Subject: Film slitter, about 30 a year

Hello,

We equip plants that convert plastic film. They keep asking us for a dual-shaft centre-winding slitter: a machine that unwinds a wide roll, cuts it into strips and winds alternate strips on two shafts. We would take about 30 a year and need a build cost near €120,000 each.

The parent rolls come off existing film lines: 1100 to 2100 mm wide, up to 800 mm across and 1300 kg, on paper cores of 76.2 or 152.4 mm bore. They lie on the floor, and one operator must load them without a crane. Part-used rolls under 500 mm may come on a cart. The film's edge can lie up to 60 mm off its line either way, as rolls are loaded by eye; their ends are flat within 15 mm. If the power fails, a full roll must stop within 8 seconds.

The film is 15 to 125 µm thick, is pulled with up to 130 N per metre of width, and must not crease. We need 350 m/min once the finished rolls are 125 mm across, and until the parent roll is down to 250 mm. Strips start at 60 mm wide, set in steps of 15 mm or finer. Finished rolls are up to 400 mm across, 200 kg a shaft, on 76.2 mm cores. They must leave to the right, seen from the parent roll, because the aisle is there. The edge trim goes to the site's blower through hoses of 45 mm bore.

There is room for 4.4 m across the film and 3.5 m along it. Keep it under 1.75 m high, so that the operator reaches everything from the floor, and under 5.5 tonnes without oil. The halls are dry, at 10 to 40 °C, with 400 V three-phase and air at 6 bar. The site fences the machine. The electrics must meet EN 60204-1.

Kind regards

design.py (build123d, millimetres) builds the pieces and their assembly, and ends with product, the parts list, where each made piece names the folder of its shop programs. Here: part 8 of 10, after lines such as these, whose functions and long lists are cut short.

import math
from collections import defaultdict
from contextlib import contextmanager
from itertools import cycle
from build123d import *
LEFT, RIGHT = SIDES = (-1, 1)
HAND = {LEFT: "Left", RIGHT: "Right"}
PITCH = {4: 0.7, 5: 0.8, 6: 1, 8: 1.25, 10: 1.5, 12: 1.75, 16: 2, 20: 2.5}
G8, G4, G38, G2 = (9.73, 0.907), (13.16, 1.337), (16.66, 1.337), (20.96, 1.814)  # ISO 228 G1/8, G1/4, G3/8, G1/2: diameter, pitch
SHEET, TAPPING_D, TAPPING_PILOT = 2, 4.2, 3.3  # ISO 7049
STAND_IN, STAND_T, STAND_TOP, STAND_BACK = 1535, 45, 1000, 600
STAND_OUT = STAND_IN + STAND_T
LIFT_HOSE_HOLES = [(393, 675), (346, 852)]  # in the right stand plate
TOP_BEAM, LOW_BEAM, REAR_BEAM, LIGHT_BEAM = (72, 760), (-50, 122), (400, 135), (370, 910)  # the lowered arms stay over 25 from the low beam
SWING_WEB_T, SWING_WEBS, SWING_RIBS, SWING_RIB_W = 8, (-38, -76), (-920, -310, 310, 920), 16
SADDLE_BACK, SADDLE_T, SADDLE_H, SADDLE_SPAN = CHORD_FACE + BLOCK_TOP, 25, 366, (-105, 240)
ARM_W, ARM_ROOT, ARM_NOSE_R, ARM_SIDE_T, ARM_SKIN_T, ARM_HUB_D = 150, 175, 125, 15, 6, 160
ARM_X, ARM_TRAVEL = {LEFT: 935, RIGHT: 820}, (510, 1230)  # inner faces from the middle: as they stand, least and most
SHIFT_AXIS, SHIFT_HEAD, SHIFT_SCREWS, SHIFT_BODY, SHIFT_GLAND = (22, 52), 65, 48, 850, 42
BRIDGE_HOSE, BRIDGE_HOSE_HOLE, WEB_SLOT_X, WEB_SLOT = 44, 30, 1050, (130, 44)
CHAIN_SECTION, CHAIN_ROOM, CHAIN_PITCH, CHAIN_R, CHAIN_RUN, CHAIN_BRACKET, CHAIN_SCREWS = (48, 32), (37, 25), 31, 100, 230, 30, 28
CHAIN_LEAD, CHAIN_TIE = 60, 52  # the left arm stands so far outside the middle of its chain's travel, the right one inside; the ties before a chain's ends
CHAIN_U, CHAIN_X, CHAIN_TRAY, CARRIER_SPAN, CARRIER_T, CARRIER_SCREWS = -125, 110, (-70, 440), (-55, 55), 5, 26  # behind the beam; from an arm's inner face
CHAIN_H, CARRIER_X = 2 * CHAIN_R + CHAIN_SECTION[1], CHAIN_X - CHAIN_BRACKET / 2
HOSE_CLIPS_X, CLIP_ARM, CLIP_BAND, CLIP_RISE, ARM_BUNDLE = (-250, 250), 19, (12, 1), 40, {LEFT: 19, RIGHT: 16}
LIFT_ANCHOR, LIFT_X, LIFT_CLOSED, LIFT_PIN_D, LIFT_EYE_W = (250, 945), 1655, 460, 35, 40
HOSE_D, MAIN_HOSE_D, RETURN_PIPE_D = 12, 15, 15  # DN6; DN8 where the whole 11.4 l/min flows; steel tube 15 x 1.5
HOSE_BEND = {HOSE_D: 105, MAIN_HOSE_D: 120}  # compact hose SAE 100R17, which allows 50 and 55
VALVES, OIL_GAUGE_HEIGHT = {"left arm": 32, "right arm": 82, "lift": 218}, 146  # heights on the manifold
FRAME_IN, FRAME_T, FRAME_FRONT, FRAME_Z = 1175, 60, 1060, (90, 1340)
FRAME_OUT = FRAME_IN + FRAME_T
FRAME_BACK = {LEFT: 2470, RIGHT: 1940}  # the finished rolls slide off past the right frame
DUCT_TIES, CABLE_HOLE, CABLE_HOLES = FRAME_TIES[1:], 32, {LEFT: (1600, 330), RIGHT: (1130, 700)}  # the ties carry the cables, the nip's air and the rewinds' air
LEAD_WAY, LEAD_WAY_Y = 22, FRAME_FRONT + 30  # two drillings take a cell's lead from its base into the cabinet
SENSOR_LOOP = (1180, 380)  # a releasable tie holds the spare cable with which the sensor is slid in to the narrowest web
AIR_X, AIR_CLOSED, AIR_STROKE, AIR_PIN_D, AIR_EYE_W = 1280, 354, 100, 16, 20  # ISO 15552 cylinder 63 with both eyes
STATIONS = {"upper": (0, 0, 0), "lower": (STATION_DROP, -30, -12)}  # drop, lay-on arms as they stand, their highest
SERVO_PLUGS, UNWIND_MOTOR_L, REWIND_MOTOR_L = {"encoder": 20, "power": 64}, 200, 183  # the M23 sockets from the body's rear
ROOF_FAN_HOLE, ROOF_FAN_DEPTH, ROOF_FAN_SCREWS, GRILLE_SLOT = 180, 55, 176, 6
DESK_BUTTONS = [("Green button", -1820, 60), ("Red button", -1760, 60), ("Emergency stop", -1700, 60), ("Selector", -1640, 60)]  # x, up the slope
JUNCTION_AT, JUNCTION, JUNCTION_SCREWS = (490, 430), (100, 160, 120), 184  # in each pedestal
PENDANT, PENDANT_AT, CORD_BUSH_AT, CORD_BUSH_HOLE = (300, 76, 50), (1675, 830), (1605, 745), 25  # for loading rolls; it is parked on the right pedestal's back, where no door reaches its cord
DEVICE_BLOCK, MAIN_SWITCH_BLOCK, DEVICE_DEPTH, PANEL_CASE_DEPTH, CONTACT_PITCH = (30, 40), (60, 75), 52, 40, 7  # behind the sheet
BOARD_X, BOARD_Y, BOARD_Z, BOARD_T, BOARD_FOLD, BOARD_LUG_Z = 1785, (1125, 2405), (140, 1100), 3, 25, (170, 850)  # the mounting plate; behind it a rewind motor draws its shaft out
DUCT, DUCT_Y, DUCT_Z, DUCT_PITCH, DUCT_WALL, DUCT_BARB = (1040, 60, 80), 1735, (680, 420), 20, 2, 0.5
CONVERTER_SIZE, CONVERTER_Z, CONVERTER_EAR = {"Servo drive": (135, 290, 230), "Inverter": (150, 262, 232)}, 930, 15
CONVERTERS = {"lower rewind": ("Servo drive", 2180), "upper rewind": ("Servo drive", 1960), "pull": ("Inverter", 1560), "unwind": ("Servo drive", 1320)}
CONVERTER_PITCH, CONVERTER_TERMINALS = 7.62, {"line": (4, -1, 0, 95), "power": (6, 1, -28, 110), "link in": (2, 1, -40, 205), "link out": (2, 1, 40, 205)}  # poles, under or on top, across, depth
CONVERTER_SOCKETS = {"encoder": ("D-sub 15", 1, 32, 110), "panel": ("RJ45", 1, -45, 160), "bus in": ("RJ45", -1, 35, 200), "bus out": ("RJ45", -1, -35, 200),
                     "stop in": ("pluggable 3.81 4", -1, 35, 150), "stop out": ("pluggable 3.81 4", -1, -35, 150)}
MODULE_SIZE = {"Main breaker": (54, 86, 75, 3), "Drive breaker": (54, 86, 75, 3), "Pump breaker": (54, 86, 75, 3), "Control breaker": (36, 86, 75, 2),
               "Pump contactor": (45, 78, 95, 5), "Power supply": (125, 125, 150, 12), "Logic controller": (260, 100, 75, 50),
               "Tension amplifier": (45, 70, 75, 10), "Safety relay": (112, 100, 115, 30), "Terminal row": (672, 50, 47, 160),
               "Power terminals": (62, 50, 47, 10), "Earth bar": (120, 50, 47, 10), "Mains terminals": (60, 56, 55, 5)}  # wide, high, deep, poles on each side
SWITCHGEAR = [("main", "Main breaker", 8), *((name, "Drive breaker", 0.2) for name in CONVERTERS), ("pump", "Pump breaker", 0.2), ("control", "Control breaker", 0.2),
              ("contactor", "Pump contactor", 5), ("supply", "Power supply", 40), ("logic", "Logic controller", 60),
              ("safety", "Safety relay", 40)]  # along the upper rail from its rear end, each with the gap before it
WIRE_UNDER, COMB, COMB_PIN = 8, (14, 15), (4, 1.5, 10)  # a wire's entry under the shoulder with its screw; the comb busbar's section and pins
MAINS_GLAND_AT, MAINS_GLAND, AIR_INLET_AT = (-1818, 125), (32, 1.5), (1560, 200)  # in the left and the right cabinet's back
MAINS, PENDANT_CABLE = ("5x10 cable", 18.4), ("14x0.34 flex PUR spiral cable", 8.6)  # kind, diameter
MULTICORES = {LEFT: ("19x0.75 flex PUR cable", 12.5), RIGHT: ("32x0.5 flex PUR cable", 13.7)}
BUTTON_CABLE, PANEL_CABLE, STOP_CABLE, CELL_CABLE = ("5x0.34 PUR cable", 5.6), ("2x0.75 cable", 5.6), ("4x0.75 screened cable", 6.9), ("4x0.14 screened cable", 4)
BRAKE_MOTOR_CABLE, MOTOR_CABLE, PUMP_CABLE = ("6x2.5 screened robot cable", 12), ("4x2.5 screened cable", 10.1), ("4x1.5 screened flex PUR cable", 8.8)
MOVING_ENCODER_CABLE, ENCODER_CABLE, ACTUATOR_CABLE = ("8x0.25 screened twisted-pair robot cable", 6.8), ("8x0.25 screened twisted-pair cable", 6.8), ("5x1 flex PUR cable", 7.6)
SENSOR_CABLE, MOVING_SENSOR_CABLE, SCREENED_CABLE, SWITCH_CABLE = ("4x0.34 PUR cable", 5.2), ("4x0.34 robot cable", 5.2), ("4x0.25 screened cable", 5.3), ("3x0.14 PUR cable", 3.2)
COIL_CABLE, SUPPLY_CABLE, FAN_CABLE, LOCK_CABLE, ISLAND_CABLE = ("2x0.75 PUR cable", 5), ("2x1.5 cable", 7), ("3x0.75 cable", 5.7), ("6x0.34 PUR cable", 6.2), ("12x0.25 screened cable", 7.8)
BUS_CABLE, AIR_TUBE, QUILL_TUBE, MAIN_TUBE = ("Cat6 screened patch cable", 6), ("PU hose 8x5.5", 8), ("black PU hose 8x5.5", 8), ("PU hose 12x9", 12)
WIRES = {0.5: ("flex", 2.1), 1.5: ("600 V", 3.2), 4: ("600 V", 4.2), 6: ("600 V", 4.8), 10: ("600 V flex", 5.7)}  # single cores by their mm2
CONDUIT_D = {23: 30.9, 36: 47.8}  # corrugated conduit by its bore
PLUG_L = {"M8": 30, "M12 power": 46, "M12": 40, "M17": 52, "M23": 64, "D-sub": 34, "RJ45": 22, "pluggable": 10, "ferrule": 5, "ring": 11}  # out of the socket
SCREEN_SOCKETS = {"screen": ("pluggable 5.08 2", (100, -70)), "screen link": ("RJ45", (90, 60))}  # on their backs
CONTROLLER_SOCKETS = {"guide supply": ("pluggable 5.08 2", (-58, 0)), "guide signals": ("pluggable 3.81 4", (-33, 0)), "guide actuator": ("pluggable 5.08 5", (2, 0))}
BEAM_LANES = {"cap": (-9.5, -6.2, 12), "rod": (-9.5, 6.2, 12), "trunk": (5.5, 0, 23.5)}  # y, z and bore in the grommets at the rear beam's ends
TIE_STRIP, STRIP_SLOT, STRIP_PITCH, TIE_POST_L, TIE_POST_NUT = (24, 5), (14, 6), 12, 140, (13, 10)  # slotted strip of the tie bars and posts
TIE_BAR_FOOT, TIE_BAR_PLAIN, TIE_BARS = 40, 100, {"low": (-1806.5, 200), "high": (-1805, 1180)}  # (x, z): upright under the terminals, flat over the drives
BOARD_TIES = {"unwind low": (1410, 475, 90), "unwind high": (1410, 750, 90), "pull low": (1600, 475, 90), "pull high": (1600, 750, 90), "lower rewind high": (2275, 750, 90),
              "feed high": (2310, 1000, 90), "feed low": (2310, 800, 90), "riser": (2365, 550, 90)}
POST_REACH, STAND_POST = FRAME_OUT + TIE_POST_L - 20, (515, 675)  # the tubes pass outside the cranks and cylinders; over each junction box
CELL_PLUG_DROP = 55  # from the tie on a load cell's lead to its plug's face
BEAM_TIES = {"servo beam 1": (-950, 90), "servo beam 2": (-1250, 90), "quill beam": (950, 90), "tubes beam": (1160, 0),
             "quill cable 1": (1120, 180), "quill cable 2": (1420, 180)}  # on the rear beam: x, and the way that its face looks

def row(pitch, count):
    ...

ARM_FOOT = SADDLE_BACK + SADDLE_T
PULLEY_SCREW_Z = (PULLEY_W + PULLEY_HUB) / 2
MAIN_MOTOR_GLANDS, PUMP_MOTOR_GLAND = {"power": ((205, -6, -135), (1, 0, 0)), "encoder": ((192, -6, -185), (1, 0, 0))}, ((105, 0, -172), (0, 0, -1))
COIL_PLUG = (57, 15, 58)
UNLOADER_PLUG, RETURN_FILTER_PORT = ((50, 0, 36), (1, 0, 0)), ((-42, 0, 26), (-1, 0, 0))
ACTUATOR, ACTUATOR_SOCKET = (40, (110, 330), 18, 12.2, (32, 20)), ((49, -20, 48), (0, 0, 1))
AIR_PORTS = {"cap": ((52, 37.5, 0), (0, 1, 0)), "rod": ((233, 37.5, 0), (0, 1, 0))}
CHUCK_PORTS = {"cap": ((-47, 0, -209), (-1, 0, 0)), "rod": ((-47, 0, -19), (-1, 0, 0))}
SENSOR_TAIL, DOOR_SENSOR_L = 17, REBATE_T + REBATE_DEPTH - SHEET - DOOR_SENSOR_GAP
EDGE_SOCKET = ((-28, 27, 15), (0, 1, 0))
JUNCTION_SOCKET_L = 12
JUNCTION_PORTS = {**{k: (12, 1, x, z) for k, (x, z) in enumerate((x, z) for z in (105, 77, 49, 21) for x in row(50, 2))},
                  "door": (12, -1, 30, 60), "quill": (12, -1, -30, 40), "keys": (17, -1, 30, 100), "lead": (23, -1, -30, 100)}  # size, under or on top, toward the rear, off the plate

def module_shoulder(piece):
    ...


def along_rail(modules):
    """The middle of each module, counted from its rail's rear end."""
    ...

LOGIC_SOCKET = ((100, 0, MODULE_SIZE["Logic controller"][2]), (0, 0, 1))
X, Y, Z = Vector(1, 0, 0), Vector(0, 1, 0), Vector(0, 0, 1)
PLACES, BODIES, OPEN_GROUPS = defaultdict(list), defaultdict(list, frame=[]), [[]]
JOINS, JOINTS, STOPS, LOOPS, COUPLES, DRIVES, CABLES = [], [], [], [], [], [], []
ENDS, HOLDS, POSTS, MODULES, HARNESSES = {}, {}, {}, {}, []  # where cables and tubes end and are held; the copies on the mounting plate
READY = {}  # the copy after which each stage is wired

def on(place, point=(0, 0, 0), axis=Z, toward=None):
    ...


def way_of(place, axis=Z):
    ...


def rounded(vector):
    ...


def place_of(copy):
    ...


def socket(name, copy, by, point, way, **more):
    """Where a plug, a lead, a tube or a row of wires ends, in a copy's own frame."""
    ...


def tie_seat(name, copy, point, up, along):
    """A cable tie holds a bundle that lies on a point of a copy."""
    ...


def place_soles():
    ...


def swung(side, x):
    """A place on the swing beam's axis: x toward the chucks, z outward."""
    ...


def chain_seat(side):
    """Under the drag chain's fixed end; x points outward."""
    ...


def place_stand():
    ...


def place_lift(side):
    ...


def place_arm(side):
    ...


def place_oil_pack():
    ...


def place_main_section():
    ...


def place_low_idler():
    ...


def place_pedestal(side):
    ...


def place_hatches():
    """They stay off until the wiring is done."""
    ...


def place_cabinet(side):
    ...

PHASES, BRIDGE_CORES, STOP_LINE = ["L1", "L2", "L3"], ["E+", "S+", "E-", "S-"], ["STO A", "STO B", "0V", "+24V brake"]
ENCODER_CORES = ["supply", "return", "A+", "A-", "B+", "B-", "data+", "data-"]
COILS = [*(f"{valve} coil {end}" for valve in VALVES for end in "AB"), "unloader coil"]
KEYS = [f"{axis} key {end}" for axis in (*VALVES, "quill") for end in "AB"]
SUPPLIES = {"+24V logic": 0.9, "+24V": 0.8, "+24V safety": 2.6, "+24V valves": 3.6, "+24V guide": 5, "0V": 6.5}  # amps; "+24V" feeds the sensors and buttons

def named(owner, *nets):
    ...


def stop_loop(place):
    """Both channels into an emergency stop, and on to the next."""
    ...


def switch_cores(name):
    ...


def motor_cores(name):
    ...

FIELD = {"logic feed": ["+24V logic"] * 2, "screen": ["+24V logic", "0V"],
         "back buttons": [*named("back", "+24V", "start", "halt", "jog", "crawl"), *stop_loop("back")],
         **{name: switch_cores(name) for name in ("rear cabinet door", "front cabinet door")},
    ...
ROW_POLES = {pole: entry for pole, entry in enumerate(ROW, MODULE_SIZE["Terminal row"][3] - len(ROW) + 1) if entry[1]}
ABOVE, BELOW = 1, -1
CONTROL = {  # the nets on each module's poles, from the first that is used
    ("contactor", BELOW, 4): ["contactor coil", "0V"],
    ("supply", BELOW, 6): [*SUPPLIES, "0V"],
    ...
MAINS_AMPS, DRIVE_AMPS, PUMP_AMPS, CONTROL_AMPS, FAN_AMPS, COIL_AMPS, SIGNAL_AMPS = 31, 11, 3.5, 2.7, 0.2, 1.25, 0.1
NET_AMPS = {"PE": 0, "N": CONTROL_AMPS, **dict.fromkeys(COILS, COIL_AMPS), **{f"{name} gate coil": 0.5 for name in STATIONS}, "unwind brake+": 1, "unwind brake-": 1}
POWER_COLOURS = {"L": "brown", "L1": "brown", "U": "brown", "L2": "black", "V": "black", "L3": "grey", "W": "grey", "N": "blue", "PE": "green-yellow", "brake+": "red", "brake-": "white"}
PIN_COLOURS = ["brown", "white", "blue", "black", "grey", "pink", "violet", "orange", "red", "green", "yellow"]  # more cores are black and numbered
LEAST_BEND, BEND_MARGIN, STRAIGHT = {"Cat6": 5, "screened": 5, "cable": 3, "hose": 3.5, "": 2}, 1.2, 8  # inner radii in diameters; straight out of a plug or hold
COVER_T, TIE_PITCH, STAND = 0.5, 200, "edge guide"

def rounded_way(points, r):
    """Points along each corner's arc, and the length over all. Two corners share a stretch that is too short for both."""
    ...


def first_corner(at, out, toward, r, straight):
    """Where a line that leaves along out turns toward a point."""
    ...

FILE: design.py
class Harness:
    """Wires, cables and tubes that are laid together. When it is closed, its bundles give the ties' heights, the bends and the cut lengths."""

    def __init__(self, name, after):
        self.sheet = {"name": name, "after": after, "ends": {}, "holds": {}, "runs": [], "wires": [], "cables": []}
        self.lines, self.legs = [], []

    def __enter__(self):
        return self

    def wire(self, net, start, end, mm2, amps=SIGNAL_AMPS, colour="blue"):
        """start and end: an end and its pin."""
        kind, d = WIRES[mm2]
        self.sheet["wires"].append([net, "{}.{}".format(*start), "{}.{}".format(*end), f"{mm2} mm2 {kind} {POWER_COLOURS.get(net.split()[-1], colour)}", NET_AMPS.get(net, amps)])
        self.lines.append((start[0], end[0], kind, d))

    def wires(self, nets, start, end, *size):
        for net, a, b in zip(nets, pins_of(start), pins_of(end)):
            self.wire(net, (start, a), (end, b), *size)

    def cable(self, stock, start, end, nets=(), amps=SIGNAL_AMPS, pins=None, loads=()):
        """pins: those of the plug at its start, if they aren't taken in turn; loads: the amps of single nets."""
        (kind, d), loads = stock, NET_AMPS | dict(loads)
        colours = [PIN_COLOURS[pin - 1] for pin in pins] if pins else PIN_COLOURS if len(nets) <= len(PIN_COLOURS) else ["black"] * len(nets)
        cores = [[net, str(a), str(b), POWER_COLOURS.get(net.split()[-1], colour), loads.get(net, amps)] for net, a, b, colour in zip(nets, pins or pins_of(start), pins_of(end), colours)]
        self.sheet["cables"].append({"kind": kind, "d": d, "from": start, "to": end, **({"cores": cores} if cores else {})})
        self.lines.append((start, end, kind, d))

    def lay(self, *route, slack=0, bend=0, **more):
        """Ends and holds in turn, with moves between them: a point, an axis and how far along it, or an axis alone, on until in line with the next."""
        stops = [k for k, item in enumerate(route) if isinstance(item, str)]
        self.legs += [(route[a], route[b], route[a + 1:b], a > 0, slack, bend, more) for a, b in zip(stops, stops[1:])]

    def between(self, start, end, came=None):
        """The legs that lead from one end to another."""
        for k, (a, b, *_) in enumerate(self.legs):
            if k != came and start in (a, b):
                rest = [] if end in (a, b) else self.between(b if start == a else a, end, k)
                if rest is not None:
                    return [k, *rest]

    def __exit__(self, *_):
        carried, bundle, thick, at = defaultdict(list), {}, defaultdict(float), {}
        for start, end, *line in self.lines:
            for k in self.between(start, end):
                carried[k].append(line)
        for k, (start, end, *_, more) in enumerate(self.legs):
            cover, _, bore = more.get("cover", "").partition(" ")
            sizes = sorted(d for _, d in carried[k])
            bare = max(1.2 * math.hypot(*sizes) * (len(sizes) > 1), sum(sizes[-2:]))
            bundle[k] = CONDUIT_D[int(bore)] if bore else bare + 2 * COVER_T * (cover not in ("", "ties", "twisted"))
            thick[start], thick[end] = max(thick[start], bundle[k]), max(thick[end], bundle[k])
        for name in thick:
            if name in ENDS:
                end = self.sheet["ends"][name] = ENDS[name]
                at[name] = Vector(end["at"]) + Vector(end["out"]) * next((long for plug, long in PLUG_L.items() if end["by"].startswith(plug)), 0)
            else:
                kind, point, up, along = HOLDS[name]
                at[name] = point + up * thick[name] / 2
                self.sheet["ends" if kind.get("by") == "strip" else "holds"][name] = {**kind, "at": rounded(at[name]), "along": rounded(along)}
        onward = None
        for k, (start, end, moves, passing, slack, bend, more) in enumerate(self.legs):
            r = bend or bundle[k] / 2 + BEND_MARGIN * max(2 * bundle[k] * ("cover" in more), *(d * next(n for word, n in LEAST_BEND.items() if word in kind) for kind, d in carried[k]))
            out, into = (Vector(ENDS[name]["out"]) if name in ENDS else Vector() for name in (start, end))
            out = onward if passing else out
            points, aim = [at[start] + out * (r + STRAIGHT)], at[end] + into * (r + STRAIGHT)
            for move in moves:
                move = (move, aim.dot(move)) if any(move is axis for axis in (X, Y, Z)) else tuple(move)
                points.append(Vector(move) if len(move) == 3 else points[-1] + move[0] * (move[1] - points[-1].dot(move[0])))
            points.append(aim)
            out, into = (way if way.length else HOLDS[name][3] * math.copysign(1, HOLDS[name][3].dot(near - at[name]))
                         for name, way, near in ((start, out, points[1]), (end, into, points[-2])))
            points[0], points[-1], straight = at[start], at[end], min(STRAIGHT, r / 5)
            for _ in range(10):
                points[0], points[-1] = first_corner(at[start], out, points[1], r, straight), first_corner(at[end], into, points[-2], r, straight)
            turns, onward = [at[start]], -into
            for here, after in zip(points, [*points[1:], at[end]]):
                if (here - turns[-1]).cross(after - here).length > (after - turns[-1]).length / 2:
                    turns.append(here)
            way, long = rounded_way([*turns, at[end]], r)
            way = [[round(v, 1) for v in point] for point in (turns[1:] if "dressed" in more else way)]
            laced = {"cover": "ties"} if len(carried[k]) > 3 and long > TIE_PITCH and not bend and "in" not in more else {}
            self.sheet["runs"].append({"via": [start, math.ceil(round(long + slack, 1)), *way, end], **laced, **more})
        HARNESSES.append({key: value for key, value in self.sheet.items() if value})


def pins_of(end):
    return list(ENDS.get(end, {}).get("pins", range(1, 33)))


def terminals(module, up, *poles):
    """Neighbouring poles of a module on a rail, counted from its rear. The ferrules are crimped on after threading."""
    copy = MODULES[module]
    piece = copy.rpartition("-")[0]
    w, h, _, count = MODULE_SIZE[piece]
    pins = [Vector(row(w / count, count)[pole - 1], up * h / 2, module_shoulder(piece) - WIRE_UNDER) for pole in poles]
    return socket(f"{module} {'top' if up == ABOVE else 'bottom'} {min(poles)}", copy, "ferrule", (pins[0] + pins[-1]) / 2, Y * up, fitted_in_place=True,
                  pins={str(pole): rounded(on(place_of(copy), pin).position) for pole, pin in zip(poles, pins)})


def drive_end(name, kind):
    copy, (plug, up, x, z) = MODULES[f"{name} drive"], (CONVERTER_TERMINALS | CONVERTER_SOCKETS)[kind]
    seat = (x, up * (CONVERTER_SIZE[CONVERTERS[name][0]][1] / 2 - CONVERTER_EAR), z), Y * up
    return socket(f"{name} {kind}", copy, plug, *seat) if kind in CONVERTER_SOCKETS else socket(f"{name} {kind}", copy, "ferrule", *seat, pitch=CONVERTER_PITCH)


def tied(end):
    """The tie on a bar before an end on the mounting plate, and that end."""
    bar, up, along = ("high", Z, X) if ENDS[end]["out"][2] > 0 else ("low", -X, Z)
    x, z = TIE_BARS[bar]
    return tie_seat(f"{end} tie", POSTS[bar], Vector(x, ENDS[end]["at"][1], z) + up * TIE_STRIP[1] / 2, up, along), *[X] * (bar == "high"), end


def field(name):
    return terminals("row", BELOW, *(pole for pole, (cable_name, _) in ROW_POLES.items() if cable_name == name))


def on_post(side, post, x, up):
    place = place_of(POSTS[side, post])
    return tie_seat(f"{HAND[side].lower()} {post} post {x}", POSTS[side, post], Vector(side * x, place.position.Y, place.position.Z) + up * TIE_STRIP[1] / 2, up, way_of(place, X))


def fork(name, point, along, **more):
    """A loose breakout, or with by="strip" the end of a jacket."""
    HOLDS[name] = (more, Vector(point), Vector(), along)
    return name


def box_port(side, port, plug):
    _, up, y, z = JUNCTION_PORTS[port]
    return socket(f"{HAND[side].lower()} box {port}", f"{HAND[side]} junction box-1", plug, (side * y, up * (JUNCTION[1] / 2 + JUNCTION_SOCKET_L), z), Y * up,
                  **({} if plug == "lead" else {"keyed": "a marker sleeve with the socket's number"}))


def slot_of(y):
    """The nearest of every second slot of a duct."""
    pitch, last = 2 * DUCT_PITCH, DUCT[0] / 2 - DUCT_PITCH
    return min(DUCT_Y + last, DUCT_Y - last + pitch * max(0, round((y - DUCT_Y + last) / pitch)))


def lay_in_duct(harness, duct, ends):
    """Each end's wires go through the nearest slot to a trunk along the duct; gives its rearmost breakout."""
    x, z = -BOARD_X - DUCT[2] / 2, DUCT_Z[duct]
    slots = {end: slot_of(ENDS[end]["at"][1]) for end in ends}
    forks = {y: fork(f"duct {duct + 1} at {y:.0f}", (x, y - DUCT_PITCH, z), Y) for y in sorted(set(slots.values()))[1:-1]}
    harness.lay(*forks.values(), dressed=True, **{"in": f"Wire duct-{duct + 1}"})
    for end, y in slots.items():
        deep = min(max(ENDS[end]["at"][0], x - 24), x + 12)
        harness.lay(forks[min(forks, key=lambda at: abs(at - y))], (x, y, z), (deep, y, z - ENDS[end]["out"][2] * (DUCT[1] / 2 + 8)), end, dressed=True)
    return forks[max(forks)]


def wire_mains_side():
    with Harness("Mains wiring", READY["plate"]) as harness:
        upper, lower = [], []

        def ducted(module, up, *poles):
            (upper if up == ABOVE and module in along_rail(SWITCHGEAR) else lower).append(terminals(module, up, *poles))
            return terminals(module, up, *poles)

        earths = [(end, pole) for poles in ((5, 6, 7), (8, 9, 10)) for end in [ducted("earth", ABOVE, *poles)] for pole in poles]
        for name, earth in zip(CONVERTERS, earths):
            upper.append(drive_end(name, "line"))
            harness.wires(named(name, *PHASES), ducted(name, ABOVE, 1, 2, 3), f"{name} line", 4, DRIVE_AMPS)
            harness.wire("PE", earth, (f"{name} line", 4), 4)
        supply, fans, pump = ducted("supply", ABOVE, 1, 2, 3, 4, 5), ducted("power", ABOVE, 1, 2), ducted("power", ABOVE, 7, 8, 9, 10)
        harness.wires(named("pump", *PHASES), ducted("pump", ABOVE, 1, 2, 3), ducted("contactor", ABOVE, 1, 2, 3), 1.5, PUMP_AMPS)
        harness.wires(motor_cores("pump"), ducted("contactor", BELOW, 1, 2, 3), pump, 1.5, PUMP_AMPS)
        harness.wires(named("control", "L", "N"), ducted("control", ABOVE, 1, 2), supply, 1.5, CONTROL_AMPS)
        for pole, net in enumerate(named("control", "L", "N"), 1):
            harness.wire(net, (supply, pole + 3), (fans, pole), 1.5, 2 * FAN_AMPS)
        harness.wire("PE", earths[4], (supply, 3), 1.5)
        harness.wire("PE", earths[5], (pump, 10), 1.5)
        neutral = terminals("mains", ABOVE, 4)
        harness.wires(["N"], neutral, ducted("control", BELOW, 2), 10)
        top, bottom = lay_in_duct(harness, 0, upper), lay_in_duct(harness, 1, lower)
        low, high = ((-BOARD_X - 12, BOARD_TIES["riser"][0], z) for z in sorted(DUCT_Z))
        harness.lay(bottom, low, "riser", high, top, dressed=True)
        harness.lay(neutral, Z, bottom, dressed=True)
    with Harness("Main earth", READY["plate"]) as harness:
        link = terminals("mains", ABOVE, 5), terminals("earth", ABOVE, 3)
        harness.wires(["PE"], *link, 10)
        harness.lay(*link, dressed=True)
    drives = list(CONVERTERS)
    for rear, front in zip(drives, drives[1:]):
        with Harness(f"DC link to {front} drive", READY["plate"]) as harness:
            link = drive_end(rear, "link out"), drive_end(front, "link in")
            for pin, (net, colour) in enumerate((("DC+", "red"), ("DC-", "black")), 1):
                harness.wire(net, *((end, pin) for end in link), 6, DRIVE_AMPS, colour)
            harness.lay(*link, cover="twisted", dressed=True)


def wire_control_side():
    with Harness("Control wiring", READY["plate"]) as harness:
        poles = {(module, up, pole): net for (module, up, first), nets in CONTROL.items() for pole, net in enumerate(nets, first)}
        free, pairs = {**poles, **{("row", ABOVE, pole): net for pole, (_, net) in ROW_POLES.items()}}, []
        place = {pole: ENDS[terminals(*pole)]["at"][1] for pole in free}
        while free:
            start = next(iter(free))
            net = free.pop(start)
            mates = [pole for pole, other in free.items() if other == net and (start in poles or net not in SUPPLIES)]
            if mates:
                pairs.append((net, start, min(mates, key=lambda pole: (pole in poles, abs(place[pole] - place[start])))))
        groups = defaultdict(list)
        for pole in sorted(pole for _, *pair in pairs for pole in pair):
            groups[(*pole[:2], slot_of(place[pole]))].append(pole[2])
        ends = {(module, up, pole): (terminals(module, up, *group), pole) for (module, up, _), group in groups.items() for pole in group}
        for net, start, end in pairs:
            harness.wire(net, ends[start], ends[end], *((1.5, SUPPLIES[net]) if net in SUPPLIES else (0.5,)))
        lay_in_duct(harness, 1, dict(ends.values()))
    bus = socket("logic bus", MODULES["logic"], "RJ45", *LOGIC_SOCKET)
    stop = terminals("safety", ABOVE, 1, 2, 3, 4)
    for name in reversed(CONVERTERS):
        with Harness(f"Bus to {name} drive", READY["plate"]) as harness:
            harness.cable(BUS_CABLE, bus, drive_end(name, "bus in"))
            harness.lay(bus, f"{name} bus in")
        with Harness(f"Stop line to {name} drive", READY["plate"]) as harness:
            harness.cable(STOP_CABLE, stop, drive_end(name, "stop in"), STOP_LINE, loads={"0V": 1.2, "+24V brake": 1})
            harness.lay(stop, *([(Z, DUCT_Z[0] - 32)] if name == "unwind" else []), f"{name} stop in")
        bus, stop = drive_end(name, "bus out"), drive_end(name, "stop out")


LANE_Z, OVER_Z = FRAME_Z[0] + 2 * SHEET + 12, FRAME_Z[0] + 2 * SHEET + 28  # along a cabinet's floor, and over another bundle on it


def wire_buttons(harness, panel, source, stop_source, nets):
    """The common goes on from block to block in twin ferrules."""
    start, halt, selector, stop = (f"{panel} {name}" for name in ("green button", "red button", "selector", "emergency stop"))
    contacts = [(start, 1), (start, 2), (halt, 2), (selector, 2), (selector, 3)]
    for net, pin, contact in zip(nets, pins_of(source), contacts):
        harness.wire(net, (source, pin), contact, 0.5)
    blocks = list(dict(contacts[:len(nets)]))
    for a, b in zip(blocks, blocks[1:]):
        harness.wire("+24V", (a, 1), (b, 1), 0.5)
    for k, (net, pin) in enumerate(zip(stop_loop(panel), pins_of(stop_source)[len(nets) * (source == stop_source):]), 1):
        harness.wire(net, (stop_source, pin), (stop, k), 0.5)


def wire_cabinet():
    """What lies wholly in the left cabinet is wired before that goes on the frame."""
    with Harness("Main switch", READY["cabinet"]) as harness:
        line, load = (socket(f"main switch {name}", "Main switch block-1", "ferrule", (0, up * MAIN_SWITCH_BLOCK[1] / 2, -36), Y * up, pitch=18) for name, up in (("line", ABOVE), ("load", BELOW)))
        mains = terminals("mains", ABOVE, 1, 2, 3)
        harness.wires(PHASES, mains, line, 10, MAINS_AMPS)
        harness.lay(mains, (-2000, 2450, 400), "feed 1", "feed 2", "feed 3", cover="sleeve", dressed=True)
        harness.lay("feed 3", (Z, 1265), line, cover="sleeve")
    with Harness("Main breaker", READY["cabinet"]) as harness:
        breaker = terminals("main", ABOVE, 1, 2, 3)
        harness.wires(named("switched", *PHASES), load, breaker, 10, MAINS_AMPS)
        harness.lay(load, "feed high", "feed low", (ENDS[breaker]["at"][0], ENDS[breaker]["at"][1], DUCT_Z[0] + 30), breaker, cover="sleeve", dressed=True)
    with Harness("Cabinet earth", READY["cabinet"]) as harness:
        tie, bar = tied(terminals("earth", BELOW, 1))
        harness.wires(["PE"], bar, "cabinet earth", 10)
        harness.lay("cabinet earth", (-1870, 2400, 320), Z, "cabinet earth floor", Y, X, tie, bar)
    with Harness("Roof fans", READY["cabinet"]) as harness:
        for k, (roof, poles) in enumerate((("fans roof 1", (4, 5, 6)), ("fans roof 3", (1, 2, 3))), 1):
            fan, end = socket(f"fan {k}", f"Roof fan-{k}", "lead", (ROOF_FAN_HOLE / 2 - 1, 0, 8 - ROOF_FAN_DEPTH), X), terminals("power", BELOW, *poles)
            harness.cable(FAN_CABLE, end, fan, named("control", "L", "N", "PE"), FAN_AMPS)
            harness.lay(fan, roof)
            harness.lay("fans floor", Y, X, *tied(end), bend=40)
        harness.lay("fans roof 1", "fans roof 2", "fans roof 3", (-1725, 2455, 1326), "fans wall 1", "fans wall 2", "fans wall 3", Z, "fans floor")
    with Harness("Cabinet door switches", READY["cabinet"]) as harness:
        harness.lay("door post", "door sill", Z, "doors floor")
        for name in ("rear cabinet door", "front cabinet door"):
            harness.cable(SENSOR_CABLE, field(name), name, FIELD[name])
            harness.lay(name, "door post")
            harness.lay("doors floor", (TIE_BARS["low"][0] - 5, ENDS[field(name)]["at"][1], LANE_Z), *tied(field(name)))
    for name, (plug, at) in SCREEN_SOCKETS.items():
        socket(name, "Touch screen case-1", plug, (*at, -PANEL_CASE_DEPTH), -Z)
    with Harness("Back buttons", READY["cabinet"]) as harness:
        wire_buttons(harness, "back", field("back buttons"), field("back buttons"), FIELD["back buttons"][:5])
        harness.cable(PANEL_CABLE, field("screen"), "screen", FIELD["screen"], 0.5)
        for name in ("emergency stop", "red button"):
            harness.lay(f"back {name}", Z, "back buttons 1", dressed=True)
        for name in ("back green button", "back selector", "screen"):
            harness.lay(name, (Z, 940), "back buttons 2")
        harness.lay("back buttons 1", X, "back buttons 2", "back buttons 3", Z, "back lane 1", "back lane 2", cover="spiral")
        for name in ("screen", "back buttons"):
            harness.lay("back lane 2", Y, X, *tied(field(name)), dressed=True)
    with Harness("Screen link", READY["cabinet"]) as harness:
        panel = drive_end("lower rewind", "panel")
        harness.cable(BUS_CABLE, panel, "screen link")
        harness.lay("screen link", Y, *tied(panel))


def motor_cables(harness, name, power, encoder, brake=()):
    """Gives the two ways from behind the mounting plate, over the high bar and down into a drive."""
    plugged = ENDS[f"{name} power plug"]["by"] != "lead"
    harness.cable(power, f"{name} power plug", drive_end(name, "power"), [*motor_cores(name), *brake], DRIVE_AMPS, (1, 2, 6, 3, 4, 5) if plugged else None)
    harness.cable(encoder, f"{name} encoder plug", drive_end(name, "encoder"), named(name, *ENCODER_CORES))
    return {kind: ((65 - BOARD_X, ENDS[f"{name} {kind}"]["at"][1], BOARD_Z[1] - 100), Z, *tied(f"{name} {kind}")) for kind in SERVO_PLUGS}


def cell_lead(side, harness):
    """A load cell's short lead ends outside the frame, in a plug that mates with a harness's."""
    hand = HAND[side].lower()
    at, nets = rounded(HOLDS[f"{hand} cell"][1] + Vector(side * CELL_CABLE[1] / 2, 0, -CELL_PLUG_DROP)), named(f"{hand} cell", *BRIDGE_CORES)
    with Harness(f"{HAND[side]} load cell", harness.sheet["after"]) as lead:
        ENDS[f"{hand} cell plug"] = {"by": "M8 4", "at": at, "out": rounded(Z), "mates": f"{harness.sheet['name']}.{hand} cell socket"}
        ENDS[f"{hand} cell socket"] = {"by": "M8 4", "at": at, "out": rounded(-Z), "mates": f"{lead.sheet['name']}.{hand} cell plug"}
        lead.cable(CELL_CABLE, f"{hand} cell plug", f"{hand} load cell", nets)
        lead.lay(f"{hand} load cell", (Y, LEAD_WAY_Y + 3), (X, side * (FRAME_OUT + 32)), f"{hand} cell", f"{hand} cell plug")
    return f"{hand} cell socket", nets

def wire_main_section():
    after = READY[RIGHT, "frame"]
    with Harness("Frame earth", after) as harness:
        tie, bar = tied(terminals("earth", BELOW, 3))
        harness.wires(["PE"], bar, "frame earth", 10)
        harness.lay("frame earth", (-1290, 2240, 150), "earth floor", (-1660, 2227, OVER_Z), X, tie, bar)
    with Harness("Main motor", after) as harness:
        for (kind, seat), plug in zip(MAIN_MOTOR_GLANDS.items(), ("lead", "M12 8")):
            harness.lay(socket(f"pull {kind} plug", "Main motor case-1", plug, *seat), Y, "left frame")
        harness.lay("left frame", (X, -FRAME_OUT - 60), "pull floor", (-1773, 1600, 300), "pull low", "pull high")
        for way in motor_cables(harness, "pull", MOTOR_CABLE, ENCODER_CABLE).values():
            harness.lay("pull high", *way)
        ENDS["pull encoder"]["fitted_in_place"] = True  # its crimped contacts go into the hood after the side frame
    with Harness("Lower rewind motor", after) as harness:
        for kind, way in motor_cables(harness, "lower rewind", MOTOR_CABLE, ENCODER_CABLE).items():
            harness.lay(f"lower rewind {kind} plug", "lower rewind high", *way)
    for kind, stock, nets, amps, pins in (("power", MOTOR_CABLE, motor_cores("upper rewind"), DRIVE_AMPS, (1, 2, 6, 3)), ("encoder", ENCODER_CABLE, named("upper rewind", *ENCODER_CORES), SIGNAL_AMPS, None)):
        with Harness(f"Upper rewind {kind}", after) as harness:
            harness.cable(stock, f"upper rewind {kind} plug", drive_end("upper rewind", kind), nets, amps, pins)
            harness.lay(f"upper rewind {kind} plug", (Z, 1230 if kind == "power" else 1130), *tied(f"upper rewind {kind}"))
    after = READY[RIGHT, STAND]
    with Harness("Front buttons and left load cell", after) as harness:
        buttons, amplifier = field("front buttons"), terminals("tension", BELOW, 7, 8, 9, 10)
        wire_buttons(harness, "front", buttons, buttons, FIELD["front buttons"][:3])
        harness.cable(CELL_CABLE, amplifier, *cell_lead(LEFT, harness))
        for name in ("green button", "red button"):
            harness.lay(f"front {name}", (Z, 1060), (-1430, FRAME_FRONT + 15, 1040), "front buttons")
        harness.lay("front emergency stop", X, "left buttons high", dressed=True)
        harness.lay("left cell socket", (Z, 190), (-1310, 1105, LANE_Z), "front lane 1")
        harness.lay("front buttons", (-1250, 1110, 1040), "left buttons high", "left buttons low", "left front low", Z, "front lane 1", "front lane 2", cover="spiral")
        harness.lay("front lane 2", X, Y, *tied(amplifier))
        harness.lay("front lane 2", (X, -1850), Y, X, *tied(buttons), dressed=True)
    with Harness("Nip switch", after) as harness:
        harness.cable(SWITCH_CABLE, "nip switch", field("nip switch"), FIELD["nip switch"], pins=(1, 3, 4))
        harness.lay("nip switch", (Y, 1575), "left nip switch", (Z, LANE_Z), "nip switch floor", (-1620, ENDS[field("nip switch")]["at"][1], OVER_Z), X, *tied(field("nip switch")), bend=28)
    with Harness("Right side", after) as harness:
        amplifier = terminals("tension", BELOW, 1, 2, 3, 4)
        socket("edge sensor", "Edge sensor-1", "M12 4", *EDGE_SOCKET)
        harness.cable(CELL_CABLE, amplifier, *cell_lead(RIGHT, harness))
        gates = {f"{name} gate {kind}": stock for name in STATIONS for kind, stock in (("switch", SENSOR_CABLE), ("lock", LOCK_CABLE))}
        for name, stock in {"island": ISLAND_CABLE, "edge sensor": SCREENED_CABLE, "air cabinet door": SENSOR_CABLE, **gates}.items():
            harness.cable(stock, name, field(name), FIELD[name])
            harness.lay(f"tie lane {2 if 'screened' in stock[0] else 4 if 'lock' in name else 3}", Y, X, *tied(field(name)))
        for name in gates:
            over = [(Z, ENDS[name]["at"][2] + 36 * ENDS[name]["out"][2])] * ("switch" in name)
            harness.lay(name, *over, X, name + " entry", X, "gates wall 1" if "upper" in name else "gates wall 2")
        harness.lay("gates wall 1", "gates wall 2", "gates wall 3", Z, "gates floor 1", "gates floor 2", Y, "right front tie")
        harness.lay("air cabinet door", (1600, 1925, 510), "air door wall", (Z, 330), X, "gates wall 3")
        harness.lay("island", Z, "right front tie")
        harness.lay("right cell socket", "right front tie")
        y, z = CABLE_HOLES[RIGHT]
        harness.lay("edge sensor", (FRAME_IN - 10, y - 10, SENSOR_LOOP[1]), "right sensor loop", (Y, y + 115), (FRAME_IN - 55, y + 25, z), "right frame")
        harness.lay("right frame", (X, FRAME_OUT + 40), "right edge", "right front low", (FRAME_OUT + 25, 1085, 210), "right front tie")
        harness.lay("right front tie", "left front tie")
        harness.lay("left front tie", "tie lane 1", X, "tie lane 2", "tie lane 3", "tie lane 4")
        harness.lay("tie lane 1", (X, -1700), (-1811, 1220, LANE_Z), *tied(amplifier))
    with Harness("Supply cable", after) as harness:
        tie, mains = tied(terminals("mains", BELOW, 1, 2, 3, 4, 5))
        ENDS["supply"] = {"by": "open", "at": [MAINS_GLAND_AT[0], FRAME_BACK[LEFT] + 500, MAINS[1] / 2], "out": rounded(-Y)}  # the site lays it on to its fused isolator
        harness.cable(MAINS, "supply", mains, [*PHASES, "N", "PE"], MAINS_AMPS)
        harness.lay("supply", (Y, FRAME_BACK[LEFT] + 330), (MAINS_GLAND_AT[0], FRAME_BACK[LEFT] + 90, MAINS_GLAND_AT[1]), "mains gland", Y, tie, mains, bend=70)


def lay_air_tubes():
    with Harness("Island supply", READY["frame"]) as harness:
        harness.cable(MAIN_TUBE, "air set out", "island in")
        harness.lay("air set out", "island in")
    lines = [f"{name} lay-on {end}" for name in STATIONS for end in AIR_PORTS]
    with Harness("Lay-on feed", READY["frame"]) as harness:
        x = AIR_X + 25
        gather, low, high = on_post(RIGHT, "island", POST_REACH, Z), *(on_post(RIGHT, post, x, -Y) for post in ("low", "high"))
        harness.lay(gather, Y, low, high)
        for line, hold in zip(lines, (high, high, gather, low)):
            harness.cable(AIR_TUBE, f"{line} outlet", line)
            harness.lay(f"{line} outlet", gather)
            harness.lay(hold, line)
    with Harness("Lay-on and bladder tubes", READY["frame"]) as harness:
        for side in SIDES:
            hand, (low, high) = HAND[side].lower(), (on_post(side, post, POST_REACH, Y) for post in ("low", "high"))
            harness.lay(f"{hand} rear tie", X, Y, low, high)
            for line, hold in zip(lines, (high, high, f"{hand} rear tie", low)):
                harness.lay(f"{hand} {line}", *([(X, side * POST_REACH), Y] if "tie" in hold else []), hold)
        for line in lines:
            harness.cable(AIR_TUBE, f"right {line}", f"left {line}")
        gather, (high, low) = on_post(RIGHT, "island", POST_REACH - 35, -Z), (on_post(LEFT, f"union {post}", POST_REACH, -Y) for post in ("high", "low"))
        harness.lay(gather, (POST_REACH + 35, 1680, DUCT_TIES[2][1]), Y, "right rear tie")
        harness.lay("right rear tie", "left rear tie")
        harness.lay("left rear tie", (-1265, 1990, 112), "left unions", (-1300, 2385, 112), low, high)
        for name, hold in zip(STATIONS, (high, low)):
            union = f"{name} rewind union"
            harness.cable(AIR_TUBE, f"{union} outlet", union)
            harness.lay(f"{union} outlet", gather)
            harness.lay(hold, (Z, ENDS[union]["at"][2] - 100), union)
    with Harness("Air inlet", READY[RIGHT, "frame"]) as harness:
        harness.cable(MAIN_TUBE, "air inlet", "air set in")
        harness.lay("air inlet", "inlet floor", (Y, 1410), (Z, 300), on_post(RIGHT, "inlet", POST_REACH, Y), "air set in")
    with Harness("Nip tubes", READY[RIGHT, "frame"]) as harness:
        for name, y in (("rod", -12), ("supply", 0), ("cap", 12)):
            socket(f"nip valve {name}", "Nip valve block-1", "fitting", (-0.8 * y, y, -DEVICE_DEPTH), -Z)
        socket("air gauge", "Air gauge block-1", "fitting", (0, 0, -DEVICE_DEPTH), -Z)
        post = on_post(LEFT, "valve", POST_REACH - 25, (Y + Z).normalized())
        for name in ("nip valve supply", "air gauge"):
            harness.cable(AIR_TUBE, f"{name} outlet", name)
            harness.lay(f"{name} outlet", "right middle tie")
            harness.lay(name, post)
        harness.lay("right nip pair", "right middle tie")
        harness.lay("right middle tie", "left middle tie")
        harness.lay("left middle tie", "left nip pair")
        harness.lay("left middle tie", "left valve low", "left valve middle", "left valve high", post)
        for end, hold in zip(AIR_PORTS, ("left valve middle", "left valve high")):
            harness.cable(AIR_TUBE, f"nip valve {end}", f"nip {end}")
            harness.cable(AIR_TUBE, f"left nip {end}", f"right nip {end}")
            harness.lay(f"nip valve {end}", post)
            harness.lay(hold, Z, f"nip {end}", bend=60)
            for side in SIDES:
                past = [(side * (AIR_X + 35), 1445, 450)] if end == "rod" else []
                harness.lay(f"{HAND[side].lower()} nip {end}", *past, f"{HAND[side].lower()} nip pair", bend=60)


def on_beam(x, u, w):
    return on(swung(LEFT, 0), (u, w, -x)).position


def lay_oil_hoses():
    def hose(d, start, *route):
        with Harness(f"Oil hose from {start}", READY["lift"]) as harness:
            harness.cable((f"black hydraulic hose R17 DN{6 if d == HOSE_D else 8}", d), start, route[-1])
            harness.lay(start, *route, bend=HOSE_BEND[d])

    def before(end, far):
        return Vector(ENDS[end]["at"]) + Vector(ENDS[end]["out"]) * far

    hose(MAIN_HOSE_D, "pump", before("pump", 70), before("P", 145), "P")
    HARNESSES[-1]["after"] = ENDS["pump"]["on"]
    for arm, w, u, z in (("left arm", -8, SHIFT_AXIS[0], 505), ("right arm", 8, BRIDGE_HOSE, 535)):
        start = [on_beam(70, BRIDGE_HOSE + 6, 0)] if arm == "right arm" else []
        hose(HOSE_D, arm + " rod", *start, on_beam(300, u, -12), on_beam(WEB_SLOT_X + 15, 20, w), on_beam(WEB_SLOT_X + 30, -170, w), (1090, 560, z), before(arm + " B", 115), arm + " B")
    hose(HOSE_D, "left arm cap", (860, 393, 315), (1070, 393, 385), (1220, 393, 484), "left arm A")
    hose(HOSE_D, "right arm cap", before("right arm cap", 160), on_beam(-420, SWING_WEBS[1] - 9, SHIFT_AXIS[1]), *(f"hose clip at {x}" for x in HOSE_CLIPS_X),
         on_beam(480, SWING_WEBS[1] - 9, SHIFT_AXIS[1]), before("right arm A", 330), "right arm A")
    crest = LIFT_HOSE_HOLES[1][1] + 6
    hose(MAIN_HOSE_D, "lift A", (Z, crest), before("lift rod", crest - ENDS["lift rod"]["at"][2]), "lift rod")
    ENDS["lift B"]["after"] = ENDS["lift B"]["on"]  # screwed on before the pack goes against the stand plate
    hose(MAIN_HOSE_D, "lift B", (X, LIFT_X), "lift cap")
    for end, out in (("cap", 125), ("rod", 60)):
        (right, left), (y, z, _) = (f"{hand} lift {end}" for hand in ("right", "left")), BEAM_LANES[end]
        low = {side: [(side * (LIFT_X + 70), REAR_BEAM[0] + y, REAR_BEAM[1] + z)] * (end == "cap") for side in SIDES}
        hose(HOSE_D, right, before(right, out), *low[RIGHT], f"right beam {end}", f"left beam {end}", *low[LEFT], before(left, out), left)


def lay_return_pipe():
    (first, last), r = (on(seat, (0, 0, 30)).position for seat in PLACES["Pipe coupling"]), 4 * RETURN_PIPE_D
    level = Vector(last.X, first.Y, first.Z)
    down = (last - level).normalized()
    stations = [(first, -X), (level, -X), (level + (down - X) * r, down), (last - (down + X) * r, down), (last, X)]
    CABLES.append({"d": RETURN_PIPE_D, "finish": "blackened steel", "through": [[STAND, rounded(at), rounded(way)] for at, way in stations]})


def lay_on_arm(harness, side, beam_tie):
    """From an arm's side over the carrier, through the drag chain, and in a loop that the lift twists down to the rear beam."""
    hand, flank = HAND[side].lower(), side * (ARM_X[side] + ARM_W + 17)
    high, low = HOLDS[f"{hand} arm clip"][1], on_beam(side * (ARM_X[side] + CHAIN_X - CHAIN_TIE), CHAIN_U, CHAIN_R)
    r = (high - low).length / 2
    harness.lay(f"{hand} arm high", on_beam(flank, ARM_FOOT, SADDLE_H / 2 + 25), (flank, high.Y, high.Z), f"{hand} arm clip")
    harness.lay(f"{hand} arm clip", *(at - X * side * (r + STRAIGHT) for at in (high, low)), f"{hand} arm carrier", bend=r)
    chain = on(chain_seat(side), (CHAIN_RUN - side * CHAIN_LEAD / 2 + CHAIN_R, 0, CHAIN_H / 2))
    harness.lay(f"{hand} arm carrier", *(on(chain, (0, 0, up * CHAIN_R)).position for up in (1, -1)), f"{hand} tray", bend=CHAIN_R, chain=True)
    loop = side * (abs(BEAM_TIES[beam_tie][0]) - 190)
    harness.lay(f"{hand} tray", (X, loop), (loop, REAR_BEAM[0], REAR_BEAM[1] + 55), beam_tie, bend=140)


def wire_arms():
    with Harness("Unwind motor", READY[RIGHT, STAND]) as harness:
        for kind, way in motor_cables(harness, "unwind", BRAKE_MOTOR_CABLE, MOVING_ENCODER_CABLE, named("unwind", "brake+", "brake-")).items():
            harness.lay(f"unwind {kind} plug", "left arm high")
            harness.lay("unwind high", *way)
        lay_on_arm(harness, LEFT, "servo beam 1")
        harness.lay("servo beam 1", "servo beam 2")
        harness.lay("servo beam 2", X, "servo entry", bend=220, cover="conduit 23")
        harness.lay("servo entry", "unwind floor", slack=2)
        harness.lay("unwind floor", Y, (-1773, 1410, 330), "unwind low", "unwind high")
    with Harness("Quill pilot", READY[RIGHT, STAND]) as harness:
        harness.cable(QUILL_TUBE, "chuck pilot feed", "chuck pilot")
        harness.lay("chuck pilot feed", "chuck pilot")
    with Harness("Pressure switch", READY[RIGHT, STAND]) as harness:
        harness.cable(SWITCH_CABLE, "quill sensor in", "pressure switch", ["+24V", "0V", "quill pressure"], pins=(1, 3, 4))
        harness.lay("quill sensor in", "pressure switch", bend=25)
    with Harness("Quill", READY[RIGHT, STAND]) as harness:
        port = box_port(RIGHT, "quill", "M12 4")
        harness.cable(MOVING_SENSOR_CABLE, port, "quill sensor", named("quill", "+24V", "pressure", "0V", "position"))
        for end in CHUCK_PORTS:
            harness.cable(QUILL_TUBE, f"chuck {end} outlet", f"chuck {end}")
            harness.lay(f"chuck {end} outlet", X, "tube entry")
        for name in ("chuck cap", "chuck rod", "quill sensor"):
            harness.lay(name, on_beam(ARM_X[RIGHT] + 270, 385, -70), "right arm low")
        harness.lay("right arm low", "right arm high")
        lay_on_arm(harness, RIGHT, "quill beam")
        harness.lay("quill beam", (1040, 456, 190), "tubes beam")
        harness.lay("tubes beam", X, "tube entry", bend=290, cover="conduit 23")
        harness.lay("quill beam", (1020, 350, 188), "quill cable 1", "quill cable 2", "right plate", (X, STAND_OUT + 25), "right quill", port)


def wire_stand():
    after = READY[RIGHT, STAND]
    with Harness("Stand trunk", after) as harness:
        leads = {LEFT: box_port(LEFT, "lead", "M23 19"), RIGHT: box_port(RIGHT, "lead", "lead")}
        pump, earth = terminals("power", BELOW, 7, 8, 9, 10), terminals("earth", BELOW, 9)
        for side, name, lane in ((LEFT, "left box", "trunk 2"), (RIGHT, "right box", "trunk 1")):
            harness.cable(MULTICORES[side], field(name), leads[side], FIELD[name], loads={"+24V guide": 5, "0V": 5.3 / FIELD[name].count("0V"), "+24V": 0.3})
            harness.lay(lane, Y, X, *tied(field(name)))
        harness.cable(PUMP_CABLE, pump, socket("pump motor", "Pump motor case-1", "lead", *PUMP_MOTOR_GLAND), motor_cores("pump"), PUMP_AMPS)
        harness.wires(["PE"], earth, "stand earth", 10)
        left, right = "left beam trunk", fork("trunk fork", HOLDS["right beam trunk"][1] + X * 30, X)
        harness.lay("pump motor", (Z, 700), X, "right pump", (Y, 455), (X, STAND_OUT + 70), "right pump high", "right pump low", HOLDS[right][1] + X * 100, right)
        harness.lay(leads[RIGHT], Z, right)
        harness.lay(right, "right beam trunk", left, cover="braid")
        harness.lay(left, X, "pedestal entry")
        harness.lay(leads[LEFT], Z, "pedestal entry")
        harness.lay("stand earth", "pedestal entry")
        harness.lay("pedestal entry", "cable entry", slack=16, cover="conduit 36")
        harness.lay("cable entry", (Y, 1180), "trunk 1", "trunk 2", "trunk 3")
        for end in (pump, earth):
            harness.lay("trunk 3", (-1655, ENDS[end]["at"][1], OVER_Z), X, *tied(end), bend=65)
    with Harness("Valve coils", after) as harness:
        post = on_post(RIGHT, "stand", STAND_OUT + 65, -Y)
        coils = [socket(f"{name} coil {end}", f"Oil valve-{k}", "lead", (side * COIL_PLUG[0], up * COIL_PLUG[1], COIL_PLUG[2]), Y * up)
                 for k, (name, up) in enumerate(zip(VALVES, (BELOW, ABOVE, ABOVE)), 1) for side, end in zip(SIDES, "AB")]
        socket("unloader coil", "Unloading valve-1", "lead", *UNLOADER_PLUG)
        for k, coil in enumerate(COILS):
            harness.cable(COIL_CABLE, box_port(RIGHT, k, "M12 4"), coil, ["0V", coil], COIL_AMPS, (3, 4))
            harness.lay(post, f"right box {k}", bend=40)
        for coil in coils[:2]:
            harness.lay(coil, (STAND_IN - 13, 215, 440), "right low coils")
        for coil in coils[2:4]:
            harness.lay(coil, "right low coils")
        for coil in coils[4:]:
            harness.lay(coil, Z, "right high coils")
        harness.lay("unloader coil", (1500, 470, 725), X, post)
        harness.lay("right low coils", Z, "right high coils", (1500, 470, 730), X, post)
    with Harness("Lift sensors", after) as harness:
        post = on_post(LEFT, "stand", STAND_OUT + 30, -Y)
        for k, (name, mount) in enumerate((("lift low", "left high sensor"), ("lift high", "left low sensor")), 1):
            socket(name, f"Lift sensor-{k}", "lead", (0, 0, SENSOR_TAIL), Z)
            harness.cable(SENSOR_CABLE, box_port(LEFT, 5 + k, "M12 4"), name, ["+24V", "0V", name], pins=(1, 3, 4))
            harness.lay(name, mount, "left sensors")
            harness.lay(post, f"left box {5 + k}")
        harness.lay("left sensors", (Z, 715), (X, -STAND_OUT - 10), post)
    for name, (plug, at) in CONTROLLER_SOCKETS.items():
        socket(name, "Guide controller case-1", plug, (*at, -PANEL_CASE_DEPTH), -Z)
    with Harness("Desk", after) as harness:
        post = on_post(LEFT, "stand", STAND_OUT + 100, -Y)
        buttons, stop = (fork(f"desk {name} jacket", at, Y, by="strip", body=STAND) for name, at in (("buttons", (-1780, 165, 800)), ("stop", (-1740, 150, 850))))
        nets = named("desk", "+24V", "start", "halt", "jog", "crawl")
        harness.cable(SUPPLY_CABLE, box_port(LEFT, 0, "M12 power 4"), "guide supply", ["+24V guide", "0V"], SUPPLIES["+24V guide"], (1, 3))
        harness.cable(SCREENED_CABLE, box_port(LEFT, 1, "M12 4"), "guide signals", ["edge+", "edge-", "guide on", "guide fault"])
        harness.cable(BUTTON_CABLE, box_port(LEFT, 2, "M12 5"), buttons, nets)
        harness.cable(SENSOR_CABLE, box_port(LEFT, 3, "M12 4"), stop, stop_loop("desk"))
        wire_buttons(harness, "desk", buttons, stop, nets)
        for k in range(4):
            harness.lay(post, f"left box {k}")
        harness.lay("desk 1", "desk 2", Y, post)
        for name in ("guide supply", "guide signals", buttons, stop):
            harness.lay(name, "desk 1")
        for name, *_ in DESK_BUTTONS:
            harness.lay(f"desk {name.lower()}", stop if name == "Emergency stop" else buttons, dressed=True)
    with Harness("Guide actuator", after) as harness:
        socket("actuator", "Actuator case-1", "M17 5", *ACTUATOR_SOCKET)
        harness.cable(ACTUATOR_CABLE, "guide actuator", "actuator", named("actuator", "M+", "M-", "common", "end left", "end right"),
                      loads=dict.fromkeys(named("actuator", "M+", "M-"), SUPPLIES["+24V guide"]))
        harness.lay("actuator", Z, "left plate", bend=200, slack=20)
        harness.lay("left plate", (X, -STAND_OUT - 35), "left actuator", (Z, 960), (-1730, 400, 985), "actuator roof", "guide actuator")
    for side, way in ((LEFT, (Z, "desk door 1", "desk door 2", Y, (Z, 240))), (RIGHT, ((Z, 250),))):
        name = f"{HAND[side].lower()} pedestal door"
        with Harness(name.capitalize() + " switch", after) as harness:
            harness.cable(SENSOR_CABLE, box_port(side, "door", "M12 4"), name, switch_cores(name))
            harness.lay(name, *way, f"{HAND[side].lower()} box door")
    with Harness("Pendant", after) as harness:
        port = box_port(RIGHT, "keys", "M17 17")
        harness.cable(PENDANT_CABLE, port, "pendant", ["+24V", *KEYS, *stop_loop("pendant")])
        harness.lay("pendant", (Z, 250), (CORD_BUSH_AT[0], STAND_BACK + 55, 250), Z, "cord bush", bend=42)  # a spiral cord of 4 m, drawn as long as it hangs
        harness.lay("cord bush", (1660, STAND_BACK - 40, 715), "pendant wall", Z, port)


def place_machine():
    place_main_section()
    for side in SIDES:
        place_cabinet(side)
    place_soles()
    place_stand()
    place_oil_pack()
    place_low_idler()
    for side in SIDES:
        place_lift(side)
    for side in SIDES:
        place_arm(side)
        place_pedestal(side)
    place_hatches()
    lay_oil_hoses()
    lay_return_pipe()
    lay_air_tubes()
    wire_mains_side()
    wire_control_side()
    wire_cabinet()
    wire_main_section()
    wire_arms()
    wire_stand()


def copies(name, piece):
    return [Compound.cast(piece.wrapped.Moved(place.wrapped)) for place in PLACES[name]]


# ---------------------------------------------------------------- parts list
WHITE, DARK, GREY, BLUE, ANODISED = "#f1f1f3 paint", "#26272a paint", "#5c5e63 paint", "#0f4fd0 paint", "#4a3d2a anodised aluminium"
S235, S355, C45, DC01 = "mild steel S235", "structural steel S355", "steel C45", "steel DC01"
CRMO, GALVANISED, ALUMINIUM, ALUMINIUM_SHEET = "alloy steel 42CrMo4", "galvanised steel DX51D", "aluminium 6061-T6", "aluminium 5052-H32"
BRONZE, HARD_BRONZE = "bronze CuSn12", "bronze CuAl10"


def made(material, finish, *names, **more):
    return {name: {"folder": name.lower().replace(" ", "_").replace("-", ""), "material": material, "finish": finish, **more} for name in names}


def thread(d, start, end, pitch=None, male=False):
    return {"male": male, "d": d, "pitch": pitch or PITCH[d], "from": rounded(start), "to": rounded(end)}


def tapped(d, z, points=((0, 0),), pitch=None, male=False):
    return [thread(d, (*p, z[0]), (*p, z[1]), pitch, male) for p in points]


def pipe_stud(size, long):
    return tapped(size[0], (0, -long), pitch=size[1], male=True)


def pipe_ports(*seats, size=G4):
    return [thread(size[0], seat, Vector(seat) - Vector(way) * 13, size[1]) for seat, way in seats]


def flow(fluid, bar, place, start, end, bore):
    return {"of": fluid, "bar": bar, "in": rounded(on(place, start).position), "out": rounded(on(place, end).position), "bore": bore}


def bought(description, *parts):
    """parts: (name, material, finish, grams), and its threads if it has any."""
    return {name: {"bought": description, "material": material, "finish": finish, "grams": grams, **({"threads": threads[0]} if threads else {})}
            for name, material, finish, grams, *threads in parts}


def device(name, description, cap, bezel="chrome"):
    return bought(description, (f"{name} bezel", "zinc", bezel, 25, tapped(22, (0, -16), pitch=1.5, male=True)), (f"{name} cap", "PA6", cap, 10),
                  (f"{name} block", "PA6", "grey plastic", 45, tapped(22, (-SHEET, -18), pitch=1.5)))


def pulley(teeth, bore, grams):
    hole = [thread(8, (0, bore / 2 + 12, PULLEY_SCREW_Z), (0, bore / 2, PULLEY_SCREW_Z))]
    return bought(f"timing pulley HTD 8M, {teeth} teeth, 30 mm belt, bore {bore}, keyway", (f"Pulley {teeth} bore {bore}", C45, "blackened steel", grams, hole))
